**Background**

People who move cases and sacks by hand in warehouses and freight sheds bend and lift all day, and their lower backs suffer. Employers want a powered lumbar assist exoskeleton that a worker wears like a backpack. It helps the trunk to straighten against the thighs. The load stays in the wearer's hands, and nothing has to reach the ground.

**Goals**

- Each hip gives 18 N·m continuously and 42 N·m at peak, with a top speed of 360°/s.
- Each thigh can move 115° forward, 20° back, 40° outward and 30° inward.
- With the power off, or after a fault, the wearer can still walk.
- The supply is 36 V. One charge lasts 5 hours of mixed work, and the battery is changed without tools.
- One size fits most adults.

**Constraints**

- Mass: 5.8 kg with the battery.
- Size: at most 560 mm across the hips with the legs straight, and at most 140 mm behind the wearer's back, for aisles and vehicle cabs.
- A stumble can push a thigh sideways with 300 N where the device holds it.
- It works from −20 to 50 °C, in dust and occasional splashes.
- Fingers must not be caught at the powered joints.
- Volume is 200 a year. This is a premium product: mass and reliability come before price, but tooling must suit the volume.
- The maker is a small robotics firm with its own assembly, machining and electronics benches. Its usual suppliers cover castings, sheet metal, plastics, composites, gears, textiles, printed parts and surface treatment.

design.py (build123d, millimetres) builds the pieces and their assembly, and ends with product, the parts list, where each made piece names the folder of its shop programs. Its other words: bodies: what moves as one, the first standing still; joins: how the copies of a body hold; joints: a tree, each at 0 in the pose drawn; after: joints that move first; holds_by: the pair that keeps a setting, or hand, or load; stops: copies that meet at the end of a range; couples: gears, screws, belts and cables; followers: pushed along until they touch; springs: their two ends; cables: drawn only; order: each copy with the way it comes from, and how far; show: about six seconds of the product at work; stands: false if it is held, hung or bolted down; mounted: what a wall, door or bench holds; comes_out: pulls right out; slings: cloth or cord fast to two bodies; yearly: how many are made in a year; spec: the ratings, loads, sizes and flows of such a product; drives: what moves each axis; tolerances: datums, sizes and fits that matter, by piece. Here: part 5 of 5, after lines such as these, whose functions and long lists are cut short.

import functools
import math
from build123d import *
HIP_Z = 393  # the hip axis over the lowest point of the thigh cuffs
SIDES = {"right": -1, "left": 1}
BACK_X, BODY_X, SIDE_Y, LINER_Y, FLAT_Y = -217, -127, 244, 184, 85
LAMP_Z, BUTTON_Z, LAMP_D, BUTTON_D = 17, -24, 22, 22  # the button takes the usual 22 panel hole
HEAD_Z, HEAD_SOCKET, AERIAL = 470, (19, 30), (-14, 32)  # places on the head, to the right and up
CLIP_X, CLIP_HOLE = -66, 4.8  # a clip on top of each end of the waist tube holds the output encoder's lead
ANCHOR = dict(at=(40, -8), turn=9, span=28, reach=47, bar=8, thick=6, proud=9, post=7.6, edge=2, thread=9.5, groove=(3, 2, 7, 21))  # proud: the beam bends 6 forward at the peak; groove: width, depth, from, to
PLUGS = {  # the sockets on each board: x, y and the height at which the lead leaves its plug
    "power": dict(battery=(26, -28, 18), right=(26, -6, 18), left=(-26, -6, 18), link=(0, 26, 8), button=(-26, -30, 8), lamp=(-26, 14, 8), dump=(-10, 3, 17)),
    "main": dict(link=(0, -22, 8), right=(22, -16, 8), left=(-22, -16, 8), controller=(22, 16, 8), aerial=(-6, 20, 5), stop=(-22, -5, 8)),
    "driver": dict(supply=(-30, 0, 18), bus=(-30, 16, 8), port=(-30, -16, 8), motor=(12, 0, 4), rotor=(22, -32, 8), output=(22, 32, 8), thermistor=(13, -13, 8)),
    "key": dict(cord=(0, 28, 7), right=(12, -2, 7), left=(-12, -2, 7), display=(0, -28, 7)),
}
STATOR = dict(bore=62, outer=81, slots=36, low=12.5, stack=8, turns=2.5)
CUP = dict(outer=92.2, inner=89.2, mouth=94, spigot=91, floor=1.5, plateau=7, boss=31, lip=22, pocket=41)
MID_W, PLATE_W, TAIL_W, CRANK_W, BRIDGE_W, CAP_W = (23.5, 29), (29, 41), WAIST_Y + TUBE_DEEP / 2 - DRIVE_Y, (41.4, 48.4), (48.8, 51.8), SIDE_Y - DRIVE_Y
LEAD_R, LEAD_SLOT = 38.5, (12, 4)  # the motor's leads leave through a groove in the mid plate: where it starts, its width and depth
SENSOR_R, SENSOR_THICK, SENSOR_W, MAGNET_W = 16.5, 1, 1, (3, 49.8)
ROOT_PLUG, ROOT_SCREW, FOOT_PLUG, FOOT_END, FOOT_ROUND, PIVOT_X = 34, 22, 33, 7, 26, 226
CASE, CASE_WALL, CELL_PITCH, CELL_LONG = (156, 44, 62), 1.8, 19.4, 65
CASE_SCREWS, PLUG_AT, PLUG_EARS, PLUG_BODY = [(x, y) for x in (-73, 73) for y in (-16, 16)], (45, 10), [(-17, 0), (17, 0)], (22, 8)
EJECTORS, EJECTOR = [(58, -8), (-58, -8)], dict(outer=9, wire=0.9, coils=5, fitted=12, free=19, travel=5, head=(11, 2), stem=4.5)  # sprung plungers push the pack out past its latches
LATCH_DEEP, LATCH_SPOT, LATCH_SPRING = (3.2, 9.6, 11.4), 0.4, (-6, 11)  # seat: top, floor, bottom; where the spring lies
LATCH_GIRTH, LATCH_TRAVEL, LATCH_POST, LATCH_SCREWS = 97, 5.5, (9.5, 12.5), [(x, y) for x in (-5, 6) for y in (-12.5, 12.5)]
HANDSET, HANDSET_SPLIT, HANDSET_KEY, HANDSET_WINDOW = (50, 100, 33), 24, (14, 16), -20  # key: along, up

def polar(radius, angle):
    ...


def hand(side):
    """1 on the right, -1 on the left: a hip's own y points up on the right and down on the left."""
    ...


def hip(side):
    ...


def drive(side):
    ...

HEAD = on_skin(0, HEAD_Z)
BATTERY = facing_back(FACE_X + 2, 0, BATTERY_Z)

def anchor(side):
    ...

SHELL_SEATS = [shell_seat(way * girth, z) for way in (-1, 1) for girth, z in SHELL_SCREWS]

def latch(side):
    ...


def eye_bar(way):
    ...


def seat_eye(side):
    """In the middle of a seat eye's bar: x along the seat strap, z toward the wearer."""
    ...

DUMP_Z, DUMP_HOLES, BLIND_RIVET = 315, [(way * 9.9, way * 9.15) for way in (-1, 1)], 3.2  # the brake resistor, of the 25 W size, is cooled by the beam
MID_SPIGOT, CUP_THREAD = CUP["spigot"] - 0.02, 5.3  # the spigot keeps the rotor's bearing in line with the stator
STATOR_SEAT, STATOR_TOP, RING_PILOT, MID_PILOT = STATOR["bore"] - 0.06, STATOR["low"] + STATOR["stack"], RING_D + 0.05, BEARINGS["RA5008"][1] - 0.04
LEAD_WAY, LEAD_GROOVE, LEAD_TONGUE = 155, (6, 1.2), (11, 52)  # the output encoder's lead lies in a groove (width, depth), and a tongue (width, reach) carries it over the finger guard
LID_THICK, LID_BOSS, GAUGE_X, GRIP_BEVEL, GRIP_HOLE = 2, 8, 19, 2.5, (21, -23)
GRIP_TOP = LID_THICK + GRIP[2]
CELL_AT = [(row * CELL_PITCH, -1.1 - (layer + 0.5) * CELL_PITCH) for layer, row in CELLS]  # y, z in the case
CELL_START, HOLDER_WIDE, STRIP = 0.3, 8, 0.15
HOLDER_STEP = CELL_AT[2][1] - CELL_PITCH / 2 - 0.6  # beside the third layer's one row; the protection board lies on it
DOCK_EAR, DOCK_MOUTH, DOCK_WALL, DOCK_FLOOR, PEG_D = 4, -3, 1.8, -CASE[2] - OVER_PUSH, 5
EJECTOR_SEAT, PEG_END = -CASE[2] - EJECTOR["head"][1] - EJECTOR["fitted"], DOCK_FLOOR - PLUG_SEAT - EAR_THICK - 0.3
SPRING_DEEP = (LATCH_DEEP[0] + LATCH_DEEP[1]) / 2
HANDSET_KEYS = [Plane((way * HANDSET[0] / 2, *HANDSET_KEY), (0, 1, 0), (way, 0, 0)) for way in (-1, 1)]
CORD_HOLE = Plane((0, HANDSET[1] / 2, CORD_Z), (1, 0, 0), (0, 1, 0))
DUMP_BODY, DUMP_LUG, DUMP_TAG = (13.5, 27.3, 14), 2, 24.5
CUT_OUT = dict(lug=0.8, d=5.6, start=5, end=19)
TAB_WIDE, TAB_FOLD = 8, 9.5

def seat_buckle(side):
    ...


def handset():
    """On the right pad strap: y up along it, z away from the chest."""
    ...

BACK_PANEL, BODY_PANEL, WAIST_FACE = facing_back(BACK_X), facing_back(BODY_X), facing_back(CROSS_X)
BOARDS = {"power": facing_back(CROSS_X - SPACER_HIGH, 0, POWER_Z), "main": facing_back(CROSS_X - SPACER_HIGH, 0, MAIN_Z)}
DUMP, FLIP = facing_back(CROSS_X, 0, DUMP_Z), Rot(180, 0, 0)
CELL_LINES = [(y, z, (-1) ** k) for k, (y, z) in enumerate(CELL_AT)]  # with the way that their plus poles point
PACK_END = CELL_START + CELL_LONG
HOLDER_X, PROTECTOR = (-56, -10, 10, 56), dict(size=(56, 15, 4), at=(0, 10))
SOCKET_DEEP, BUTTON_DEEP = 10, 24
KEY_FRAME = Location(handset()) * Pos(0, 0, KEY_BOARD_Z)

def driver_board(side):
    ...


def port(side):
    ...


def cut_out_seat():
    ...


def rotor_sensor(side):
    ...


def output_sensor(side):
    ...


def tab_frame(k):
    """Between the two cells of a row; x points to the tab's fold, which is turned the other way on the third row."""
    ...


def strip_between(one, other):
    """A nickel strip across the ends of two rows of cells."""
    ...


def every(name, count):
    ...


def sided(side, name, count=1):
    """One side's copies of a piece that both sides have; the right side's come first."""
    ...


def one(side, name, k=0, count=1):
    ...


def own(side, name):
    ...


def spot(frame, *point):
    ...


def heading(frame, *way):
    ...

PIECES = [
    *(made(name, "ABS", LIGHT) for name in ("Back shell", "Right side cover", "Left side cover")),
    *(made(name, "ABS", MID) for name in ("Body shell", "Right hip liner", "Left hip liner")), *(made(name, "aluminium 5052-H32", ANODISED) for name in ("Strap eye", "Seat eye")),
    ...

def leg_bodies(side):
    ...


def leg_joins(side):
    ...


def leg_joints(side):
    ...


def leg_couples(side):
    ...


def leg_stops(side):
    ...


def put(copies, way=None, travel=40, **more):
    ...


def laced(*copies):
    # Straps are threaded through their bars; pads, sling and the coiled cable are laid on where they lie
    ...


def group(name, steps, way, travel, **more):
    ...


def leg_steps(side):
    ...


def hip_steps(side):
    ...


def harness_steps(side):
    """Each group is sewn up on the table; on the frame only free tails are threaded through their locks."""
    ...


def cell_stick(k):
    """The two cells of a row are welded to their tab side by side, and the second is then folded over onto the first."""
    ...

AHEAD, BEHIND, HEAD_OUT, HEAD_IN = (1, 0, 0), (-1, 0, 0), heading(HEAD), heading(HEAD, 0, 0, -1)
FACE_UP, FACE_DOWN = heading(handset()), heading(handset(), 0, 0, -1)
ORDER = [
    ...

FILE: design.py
    *(step for side in SIDES for step in hip_steps(side)),
    *group("back shell", [
        put("Back shell-1"), put(every("Post grommet", 4), HEAD_OUT, 10), put("Spine inlay-1", BEHIND, 10), put("Lamp lens-1", AHEAD, 15), put("Status lamp-1", AHEAD, 15), put("Power button-1", BEHIND, 30), put("Button nut-1", AHEAD, 25),
        put("Controller socket-1", HEAD_OUT, 15), put("Socket nut-1", HEAD_IN, 12), put("Aerial-1", HEAD_OUT, 15), put("Aerial nut-1", HEAD_IN, 12),
        *(step for side in SIDES for step in (
            *group(f"{side} latch", [put(one(side, "Latch seat")), put(one(side, "Latch spring"), heading(latch(side), -1, 0, 0), 25), put(one(side, "Latch"), heading(latch(side)), 15)], heading(latch(side), 0, 0, -1), 25),
            put(sided(side, "Latch screw", 4), heading(latch(side)), 15)))], BEHIND, 120),
    *(put(copy, heading(seat), 15) for copy, seat in zip(every("Shell screw", 10), SHELL_SEATS)),
    *(step for side in SIDES for step in group(f"{side} anchor", [put(one(side, "Shoulder anchor")), *laced(own(side, "lift strap"))], HEAD_OUT, 20)),
    put(every("Anchor screw, thread lock", 4), HEAD_IN, 50), put(every("Blanking plug", 4), AHEAD, 10),
    *(step for side in SIDES for step in leg_steps(side)),
    put("Back foam-1", AHEAD, 20), put("Back cushion-1", AHEAD, 20),
    *group("belt", [put("Waist belt-1"), put("Belt foam-1", in_place="opened"), put("Belt buckle-1", AHEAD, 20), *laced("Left belt tab-1", "Right belt tab-1"), put("Tail clip-1", (0, 0, -1), 20)], AHEAD, 20),
    put(every("Belt washer", 4), AHEAD, 10), put(every("Belt screw", 4), AHEAD, 20), put("Lumbar foam-1", AHEAD, 20), put("Lumbar cushion-1", AHEAD, 20),
    put("Chest buckle-1", AHEAD, 20), *(step for side in SIDES for step in harness_steps(side)),
    *group("seat", [put("Seat strap-1"), *laced("Seat sling-1", *(own(side, "seat adjuster") for side in SIDES)),
                         *(step for side in SIDES for step in (put(one(side, "Seat buckle"), heading(seat_buckle(side)), 20), *laced(own(side, "buckle tab"))))], BEHIND, 30),
    *laced(*(own(side, "seat link") for side in SIDES)),
    *group("controller", [
        put("Controller case-1"), put("Key board-1", FACE_UP, 30), put(every("Key board screw", 4), FACE_UP, 25),
        *(step for k, way in enumerate((-1, 1), 1) for step in (put(f"Side key-{k}", heading(handset(), way, 0, 0), 15), put(f"Key nut-{k}", heading(handset(), -way, 0, 0), 9))),
        *group("controller lid", [put("Controller lid-1"), put("Level display-1", FACE_DOWN, 15)], FACE_UP, 15), put(every("Controller screw", 4), FACE_DOWN, 35)], FACE_UP, 20),
    put("Cable plug-1", HEAD_OUT, 12), *laced("Coiled cable-1", "Strain relief-1"),
    *group("battery", [
        put("Battery case-1"), put("Battery socket-1", BEHIND, 70), put(every("Connector screw", 2), BEHIND, 70),
        # The block is wired to its board on the bench; the socket's lead is long enough to be joined there too
        *group("cells", [put("Cell holder-2"), *(step for k in range(5) for step in cell_stick(k)), put("Cell holder-1", (0, 1, 0), 20), put("Cell holder-3", (0, -1, 0), 70), put("Cell holder-4", (0, -1, 0), 20),
                         *(put(f"Nickel strip-{k + 1}", (0, -way, 0), 10) for k, (_, _, way) in enumerate(CELL_LINES[:-1])), put("Protection board-1", AHEAD, 25)], BEHIND, 70),
        *group("battery lid", [put("Battery lid-1"), put(["Gauge button-1", "Gauge key-1"], BEHIND, 15), put(every("Charge gauge", 2), AHEAD, 20)], BEHIND, 20), put(every("Battery screw", 4), AHEAD, 65)],
        BEHIND, 80, aside={one(side, "Latch"): [LATCH_TRAVEL * v for v in heading(latch(side), 1, 0, 0)] for side in SIDES}),
]


def lead(d, colour, start, *points, end, body="frame"):
    """A cable from one plug to another; start and end are a frame and a point in it, with the way in which the cable leaves there."""
    ends = [(Vector(spot(frame, *point)), Vector(heading(frame, *way))) for frame, point, way in (start, end)]
    way = [ends[0][0], *(Vector(p) + Vector(0, 0, HIP_Z) for p in points), ends[1][0]]
    runs = [ends[0][1], *(((b - a).normalized() + (c - b).normalized()).normalized() for a, b, c in zip(way, way[1:], way[2:])), -ends[1][1]]
    return {"d": d, "finish": f"{colour} rubber", "through": [[body, [round(v, 2) for v in p], [round(v, 3) for v in run]] for p, run in zip(way, runs)]}


def twin(d, start, *points, end, body="frame"):
    """A red and a black core side by side."""
    middle, across, cores = lead(d, "red", start, *points, end=end, body=body)["through"], Vector(heading(start[0], 0.6, 0.8, 0)), {"red": [], "black": []}
    for _, at, run in middle:
        across = (across - Vector(run) * across.dot(Vector(run))).normalized()
        for way, core in zip((-1, 1), cores.values()):
            core.append([body, [round(v, 2) for v in Vector(at) + across * (way * d / 2)], run])
    return [{"d": d, "finish": f"{colour} rubber", "through": core} for colour, core in cores.items()]


def plug(board, name, side=None, shift=0):
    frame = driver_board(side) if board == "driver" else KEY_FRAME if board == "key" else BOARDS[board]
    x, y, high = PLUGS[board][name]
    return (frame, (x + 7.5, y, high), (1, 0, 0)) if name == "motor" else (frame, (x, y + shift, high), (0, 0, 1))


def within(frame, *points):
    return [(Location(frame) * Pos(*p)).position for p in points]

def hip_cables(side):
    s = SIDES[side]
    flipped = lambda *points: [(x, s * y, z) for x, y, z in points]
    h, groove = hand(side), MID_W[0] + LEAD_SLOT[1] / 2
    winding = lambda y: (drive(side), (LEAD_R - 2.5, y * h, STATOR_TOP + STATOR["turns"]), (1, 0, 1))
    mouth = lambda frame: (frame, (*polar(7, 150), -1.5), (*polar(1, 150), 0))
    upright = lambda *points: within(hip(side), *((x, h * z, w) for x, z, w in points))
    board, floor = BRIDGE_W[1] + SENSOR_THICK, BRIDGE_W[1] - LEAD_GROOVE[1] + 0.7
    to_groove = [(*polar(11.5, 200), board + 1.2), (*polar(11.8, 175), board + 0.9)] if side == "right" else [(*polar(12.5, 151), board + 0.9)]
    down_inside = [(-62, 30, -5), (-63, 0, -4), (-63.5, -24, -6)] if side == "right" else []
    return [
        *twin(2, plug("power", side), *flipped((-192, 42, 142), (-182, 72, 106), (-168, 100, 80), (-146, 130, 40), (-121, 153, 10)), end=plug("driver", "supply", side)),
        lead(2.5, "grey", plug("main", side), *flipped((-178, 36, 214), (-174, 46, 170), (-168, 66, 116), (-158, 98, 86), (-138, 128, 48), (-119, 157, 30 * -h)), end=plug("driver", "bus", side)),
        lead(2, "black", plug("driver", "motor", side), *upright((-55, 6, 1), (-49.5, 19, 2), (-46.5, 30, 9)), *within(drive(side), (57, -3 * h, 20), (50, -1.5 * h, groove), (42, -1.5 * h, groove)), end=winding(-1.5)),
        lead(0.8, "white", plug("driver", "thermistor", side), *upright((-66, 10 * -h + 4, -3.5), (-54, 14, -2), (-48, 24, 1), (-46, 32, 9)), *within(drive(side), (57, 0, 21), (50, 2.5 * h, groove), (42, 2.5 * h, groove)), end=winding(2.5)),
        lead(1.2, "white", mouth(rotor_sensor(side)), *within(rotor_sensor(side), (*polar(22, 150), -1.4), (*polar(44, 150 + 12 * (side == "left")), -1.6)), *within(hip(side), (-56, 28, -5)), end=plug("driver", "rotor", side)),
        lead(1.2, "white", mouth(output_sensor(side)), *upright(*to_groove, *((*polar(radius, LEAD_WAY), floor) for radius in (22, 36, LEAD_TONGUE[1] - 1)), (-55, 24, 46), (CLIP_X + 2, 22.5, 35),
                                                                (CLIP_X, 22.3, 27), (CLIP_X, 22.8, 21), (CLIP_X, 30, 17), (CLIP_X, 40, 15.5), (CLIP_X + 1, 42, 4), (CLIP_X + 2, 39, -4), *down_inside), end=plug("driver", "output", side)),
        lead(2, "grey", (port(side), (0, 0, -SOCKET_DEEP), (0, 0, -1)), *within(hip(side), (-80, 3, 51), (-92, 22, 45), (-102, 39, 29), (-107, 41.5, 7), (-112, 29, -7)), end=plug("driver", "port", side)),
    ]


def head_cable(d, place, name):
    way = math.copysign(1, place[0])
    return lead(d, "black", (HEAD, (*place, -SOCKET_DEEP), (0, 0, -1)), *within(HEAD, (way * 24, 20, -25), (way * 25, -20, -28), (way * 25, -70, -28)), (-166, -way * 25, 330), (-178, -way * 22, 275), end=plug("main", name))


def panel_cable(y, z, deep, more, socket, *on):
    return twin(1.2, (BACK_PANEL, (-y, z, -deep), (0, 0, -1)), (BACK_X + deep + 7, 12 + y, z), (-188 - more, 55, 18), (-186 - more, 88, 48), (-186 - more, 86, 94), (-186 - more, 48, 116), *on, end=plug(*socket))


def pack_cables():
    (y0, z0, _), (y1, z1, _), (long, _, high), middle = CELL_LINES[0], CELL_LINES[-1], PROTECTOR["size"], PROTECTOR["at"][1]
    on_board = lambda x, y=middle: (BATTERY, (x, y, HOLDER_STEP - high), (0, 0, -1))
    board_end = lambda way: (BATTERY, (way * (long / 2 - 3), middle, HOLDER_STEP - 1.2), (way, 0, -0.8))
    inside = lambda d, colour, start, points, end: lead(d, colour, start, *within(BATTERY, *points), end=end, body="battery")
    two = lambda d, start, points, end: twin(d, start, *within(BATTERY, *points), end=end, body="battery")
    between_rows = lambda x: [(x, 0, -23), (x, 0, -30), (x, 0.8, -41), (x, 3, -48)]
    from_folds = [(2, between_rows(2)), (3, [(3, 19, -22), (3, 19.5, -30), (3, 19, -42), (3, 16, -48)]), (-4, between_rows(-4)), (-2, between_rows(-2)[2:]), (4, [(3, 3, -55)])]
    taps = [inside(0.5, "white", (tab_frame(k), (TAB_FOLD + STRIP, 0, 0), (1, 0, math.copysign(1, x))), points, on_board(x, middle + 3 * (k == 1) - 3 * (k != 1))) for k, (x, points) in enumerate(from_folds)]
    for k, (a, b) in enumerate(zip(CELL_LINES, CELL_LINES[1:])):
        strip, way = strip_between(a, b), a[2]
        taps.append(inside(0.5, "white", (Location(BATTERY) * strip, (0, 0, STRIP), (0, 0, 1)), [(way * 68, 5, -42), (way * 60, 4 + k, -45), (way * 30, 4 + k, -46), (way * 20, 5 + k, -48)], on_board(way * (12 + k), 7)))
    thermistor = inside(0.8, "black", (BATTERY, (-36, CELL_AT[2][0], CELL_AT[2][1] - 9.2), (0, 0.5, -1)), [(-31, 14, -46), (-21, 14, -48.5)], on_board(-16, 13))
    slack = [(0, 7, -55), (-20, 4.5, -56.5), (-40, 4.5, -56.5), (-46.5, 11, -56.5), (-40, 17.5, -56.5), (0, 17.5, -55), (30, 15, -46)]
    return [*taps, thermistor, inside(2, "black", (BATTERY, (-PACK_END, y0, z0), (-1, 0, -1)), [(-70, -4, -26), (-70, 5, -40), (-58, 10, -45), (-38, 10, -46)], board_end(-1)),
            inside(2, "red", (BATTERY, (PACK_END, y1, z1), (1, 1, 0)), [(69, 2, -47), (60, 8, -43.5), (38, 9, -44)], board_end(1)),
            *two(2, on_board(8), slack, (BATTERY, (*PLUG_AT, 13 - CASE[2]), (-1, 0, 1))),
            *(core for x, deep in ((-GAUGE_X, 6), (0, 9), (GAUGE_X, 6)) for core in two(
                0.7, (BATTERY, (x, 0, GRIP_TOP - deep), (-1, 0, -1)), [(x - 7, 0, 0), *((reach, 0, -2) for reach in (x - 14, -48, -62)), (-68.5, 0, -8), (-71, 6, -40), (-56, 12, -50), (-28, 11, -50)], on_board(-18)))]


def brake_cables():
    """From the power board through the cut-out to the resistor, and back."""
    tag = lambda way: (DUMP, (0, way * DUMP_TAG, DUMP_BODY[2] / 2), (-1 if way > 0 else 1, 0, 0.3))
    pole = lambda x: (cut_out_seat(), (x, -CUT_OUT["end"], CUT_OUT["d"] / 2), (0, -1, 0))
    rise = lambda way: [(-186, 12 + 2 * way, 180), (-182, 10 + 2 * way, 230)]
    return [lead(1.6, "red", plug("power", "dump", shift=-2), *rise(-1), (-172, -2, 268), (-160, -11, 286), end=pole(1)), lead(1.6, "red", pole(-1), *within(DUMP, (8.5, -19, 5.5)), end=tag(-1)),
            lead(1.6, "black", plug("power", "dump", shift=2), *rise(1), (-176, 12, 272), (-170, 15, DUMP_Z + 12), end=tag(1))]


# Rails. 36 V (30 to 42 V), 15 A: ten 18650 cells in series, their protection board with its nine taps and thermistor, the blade connector in the dock, then the 15 A fuse and the switch on the power board.
# The pack is charged off the robot, through the same socket. The latching power button cuts both drives: one pole opens the switch, and the other breaks the enable line, so that the
# bridges open even while the motors brake and hold the rail up. There is no brake.
# Braking current goes back into the cells. When they are full or under 0 C the protection board bars it, and at 44 V the power board's chopper turns it into the brake resistor (6.5 A, 285 W at most, 12 W on average).
# That branch has a slow 2 A fuse of its own and a thermal cut-out on the resistor. The main processor reads the chopper's node: it ends braking at the resistor's average, and assist if the branch is open or stuck.
# 36 V, 7 A peak to each driver board (red and black pair); it makes 12 V for its gates and 3.3 V for its processor and encoders, and feeds the motor 11 A peak (black, flat, three cores) and reads its thermistor (white).
# 5 V, 1 A from the power board's converter to the main board and the status lamp; the main board makes 3.3 V for the radio, inertial sensor and hand controller.
# CAN and enable run from the main board to each driver (grey lead); the rotor and output encoders (white, flat) and the sensor port, which has a 3.3 V regulator of its own, end on their driver.
# A bridge conducts only while the button is in, and the main board and its own processor both ask for it: on a reset, over-current or lost encoder all six transistors open, and the leg is free.
# Leads that could reach each other's sockets differ in their plugs: serial lines have five poles, CAN and the display four, the 5 V link three, and the lamp a smaller series than the button.
CABLES = [
    *twin(2.3, (BATTERY, (PLUG_AT[0], PLUG_AT[1] + PLUG_BODY[1] / 2, DOCK_FLOOR - 10), (0, 1, 0)), (-144, -45, 94), (-154, -44, 104), (-176, -38, 105), (-191, -30, 116), end=plug("power", "battery")),
    *brake_cables(),
    *twin(1.4, plug("power", "link"), (-183, 0, 199), end=plug("main", "link")),
    *(cable for side in SIDES for cable in hip_cables(side)),
    head_cable(3, HEAD_SOCKET, "controller"), head_cable(1.4, AERIAL, "aerial"), *panel_cable(4, BUTTON_Z, BUTTON_DEEP, 0, ("power", "button")), *panel_cable(0, LAMP_Z, 16, 4, ("power", "lamp")),
    *panel_cable(-4, BUTTON_Z, BUTTON_DEEP, 8, ("main", "stop"), (-190, 42, 160), (-184, 34, 215)), *pack_cables(),
    *(core for plane, way, name in zip(HANDSET_KEYS, (-1, 1), ("left", "right"))
      for core in twin(0.8, (Location(handset()) * Location(plane), (0, 0, -9), (0, 0, -1)), *within(handset(), (way * 11, 8, 19)), end=plug("key", name))),
    lead(2, "grey", (Location(handset()) * Location(CORD_HOLE), (0, 0, -5), (0, 0, -1)), *within(handset(), (0, 35, 21)), end=plug("key", "cord")),
    lead(1.2, "grey", (handset(), (0, HANDSET_WINDOW - 8, HANDSET[2] - 5), (0, 0, -1)), end=plug("key", "display")),
]
BATTERY_COPIES = [copy for name, count in (("Battery case", 1), ("Battery lid", 1), ("Cell holder", 4), ("Cell", 10), ("Cell ring", 10), ("Cell tab", 5), ("Nickel strip", 4), ("Protection board", 1), ("Battery socket", 1), ("Connector screw", 2),
                                           ("Gauge button", 1), ("Gauge key", 1), ("Charge gauge", 2), ("Battery screw", 4)) for copy in every(name, count)]
JOINS = [
    *(join for side in SIDES for join in leg_joins(side)),
    *([copy, "Body shell-1", "press"] for copy in every("Shell insert", 10) + every("Belt insert", 4)),  # knurled, and set hot
    *([nut, "Waist tube-1", "stake"] for nut in every("Driver rivet nut", 8)), *([nut, "Spine beam-1", "stake"] for nut in every("Rivet nut", 10)),
    *([pin, "Centre block-1", "press"] for pin in every("Block dowel", 2) + every("Dowel sleeve", 2)), *([pin, "Beam clamp-1", "press"] for pin in every("Block dowel", 4)[2:]),
    ["Centre block-1", "Waist tube-1", "glue"], ["Beam clamp-1", "Spine beam-1", "glue"], *([rivet, "Spine beam-1", "stake"] for rivet in ("Resistor rivet-1", "Cut-out rivet-1")),
    *([grommet, "Back shell-1", "press"] for grommet in every("Post grommet", 4)), *([cap, "Body shell-1", "press"] for cap in every("Blanking plug", 4)),
    *([shield, "Waist tube-1", "glue"] for shield in every("Driver shield", 2)),
    *([*two, "glue"] for two in (("Spine inlay-1", "Back shell-1"), ("Lamp lens-1", "Back shell-1"), ("Status lamp-1", "Lamp lens-1"), ("Nut plate-1", "Spine beam-1"),
                                 ("Protection board-1", "Cell holder-2"), ("Protection board-1", "Cell holder-3"), ("Gauge button-1", "Battery lid-1"), ("Charge gauge-1", "Battery lid-1"),
                                 ("Charge gauge-2", "Battery lid-1"), ("Level display-1", "Controller lid-1"), ("Strain relief-1", "Controller case-1"),
                                 ("Back cushion-1", "Back foam-1"), ("Lumbar cushion-1", "Lumbar foam-1"), ("Belt foam-1", "Waist belt-1"))),
    *([f"Cell ring-{k}", f"Cell-{k}", "glue"] for k in range(1, 11)),
    *([holder, "Battery case-1", "glue"] for holder in every("Cell holder", 4)),
    *([f"Cell-{2 * k + 1 + end}", f"Cell holder-{1 if (end + k) % 2 == 0 else 4}", "glue"] for k in range(5) for end in (0, 1)),
    *([f"Cell tab-{k + 1}", f"Cell-{2 * k + end}", "weld"] for k in range(5) for end in (1, 2)),
    *([f"Nickel strip-{k}", f"Cell-{2 * k + end}", "weld"] for k in range(1, 5) for end in (0, 1)),
    ["Seat sling-1", "Seat strap-1", "sew"], ["Cable keeper-1", "Right shoulder pad-1", "sew"], ["Tail clip-1", "Right belt tab-1", "clamp"],
    ["Controller case-1", "Right pad strap-1", "glue"], ["Back foam-1", "Body shell-1", "glue"], ["Lumbar foam-1", "Belt foam-1", "glue"],  # hook and loop
    ["Cable plug-1", "Controller socket-1", "press"],  # pushed in, and locked by its threaded collar
]
HIP_RATED, HIP_PEAK = 18, 42
SIDE_LOAD, SEAT_PULL = 300, 230  # a stumbling thigh across its cuff, with the side hinge on a stop; the seat strap at peak assist
BOTH = lambda name, right, left: {f"right {name}": right, f"left {name}": left}
product = {
    "name": "Powered lumbar exoskeleton",
    "yearly": 200,
    "pieces": {name: facts for piece in PIECES for name, facts in piece.items()},
    "bodies": {"frame": ["Waist tube-1"], **leg_bodies("right"), **leg_bodies("left"), "battery": BATTERY_COPIES},
    "joins": JOINS,
    "joints": [*leg_joints("right"), *leg_joints("left"),
               {"name": "battery", "type": "slide", "on": "frame", "moves": "battery", "at": spot(BATTERY, 0, 0, -30), "axis": list(BEHIND), "range": [0, 70], "comes_out": True,
                "after": BOTH("latch", LATCH_TRAVEL, LATCH_TRAVEL), "holds_by": ["Latch-1", "Battery case-1"]}],  # both latches hold it
    "couples": [*leg_couples("right"), *leg_couples("left")],
    "stops": [*leg_stops("right"), *leg_stops("left")],
    "springs": [*({"copy": one(side, "Latch spring"), "from": ["frame", spot(latch(side), LATCH_SPRING[1], 0, -SPRING_DEEP)], "to": [f"{side} latch", spot(latch(side), LATCH_SPRING[0], 0, -SPRING_DEEP)]} for side in SIDES),
                *({"copy": one(side, "Eject spring"), "from": ["frame", spot(BATTERY, *place, EJECTOR_SEAT)], "to": [f"{side} ejector", spot(BATTERY, *place, EJECTOR_SEAT + EJECTOR["fitted"])]} for side, place in zip(SIDES, EJECTORS))],
    "followers": [{"joint": f"{side} ejector", "between": [one(side, "Eject plunger"), "Battery case-1"], "toward": 1} for side in SIDES],
    "slings": [[own(side, "seat link"), "frame", f"{side} cuff"] for side in SIDES],
    "drives": [{"joint": f"{side} hip", "by": [one(side, "Stator"), one(side, "Rotor magnet ring")], "rated": HIP_RATED, "peak": HIP_PEAK, "speed": 360, "brake": False} for side in SIDES],  # the motor's torque times 25, less a tenth
    "tolerances": {"Motor cup": {"features": [{"at": [0, 0, MID_W[1] - 1], "d": CUP["spigot"], "size": "H6"}]},  # the spigot sets the rotor in line with the stator
                   "Mid plate": {"features": [{"at": [0, 0, MID_W[1] - 1], "d": MID_SPIGOT, "size": [-0.002, 0.02]}]},
                   "together": [["Output carrier", "Carrier cheek"]]},  # the planet pins' holes are reamed through both
    "cables": CABLES,
    "order": ORDER,
    "show": [{"move": {**BOTH("hip", 70, 87), **BOTH("abduction", -14, -2), **BOTH("cuff rock", 11, 11)}, "seconds": 1.6},
             {"move": {**BOTH("hip", -8, 9), **BOTH("abduction", -5, 7)}, "seconds": 1.4},
             {"move": BOTH("hip", 22, -8), "seconds": 0.8}, {"move": BOTH("hip", -25, 39), "seconds": 0.8}, {"move": BOTH("hip", 22, -8), "seconds": 0.8},
             {"move": {**BOTH("hip", 0, 0), **BOTH("abduction", 0, 0), **BOTH("cuff rock", 0, 0)}, "seconds": 0.6}],
    "stands": False,
    "mounted": ["Body shell-1"],  # worn, by belt and shoulder straps
    "spec": {"grams": 5800, "volts": 36, "run_hours": 5, "celsius": [-20, 50],
             "loads": [*({"joint": f"{side} hip", "newton_metres": HIP_PEAK} for side in SIDES),
                       *({"joint": f"{side} abduction", "newton_metres": round(SIDE_LOAD * PIVOT_X / 1000)} for side in SIDES),
                       *({"on": one(side, "Seat eye"), "newtons": SEAT_PULL, "way": heading(seat_eye(side), 1, 0, 0), "at": spot(seat_eye(side))} for side in SIDES),
                       *({"on": one(side, "Shoulder anchor"), "newtons": 90, "way": list(AHEAD), "at": spot(anchor(side), ANCHOR["reach"] / 2, -ANCHOR["span"] / 2, ANCHOR["proud"])} for side in SIDES),
                       *({"on": one(side, "Strap eye"), "newtons": 90, "way": heading(eye_bar(way), 0, 1, 0), "at": spot(eye_bar(way))} for side, way in SIDES.items())]},
}
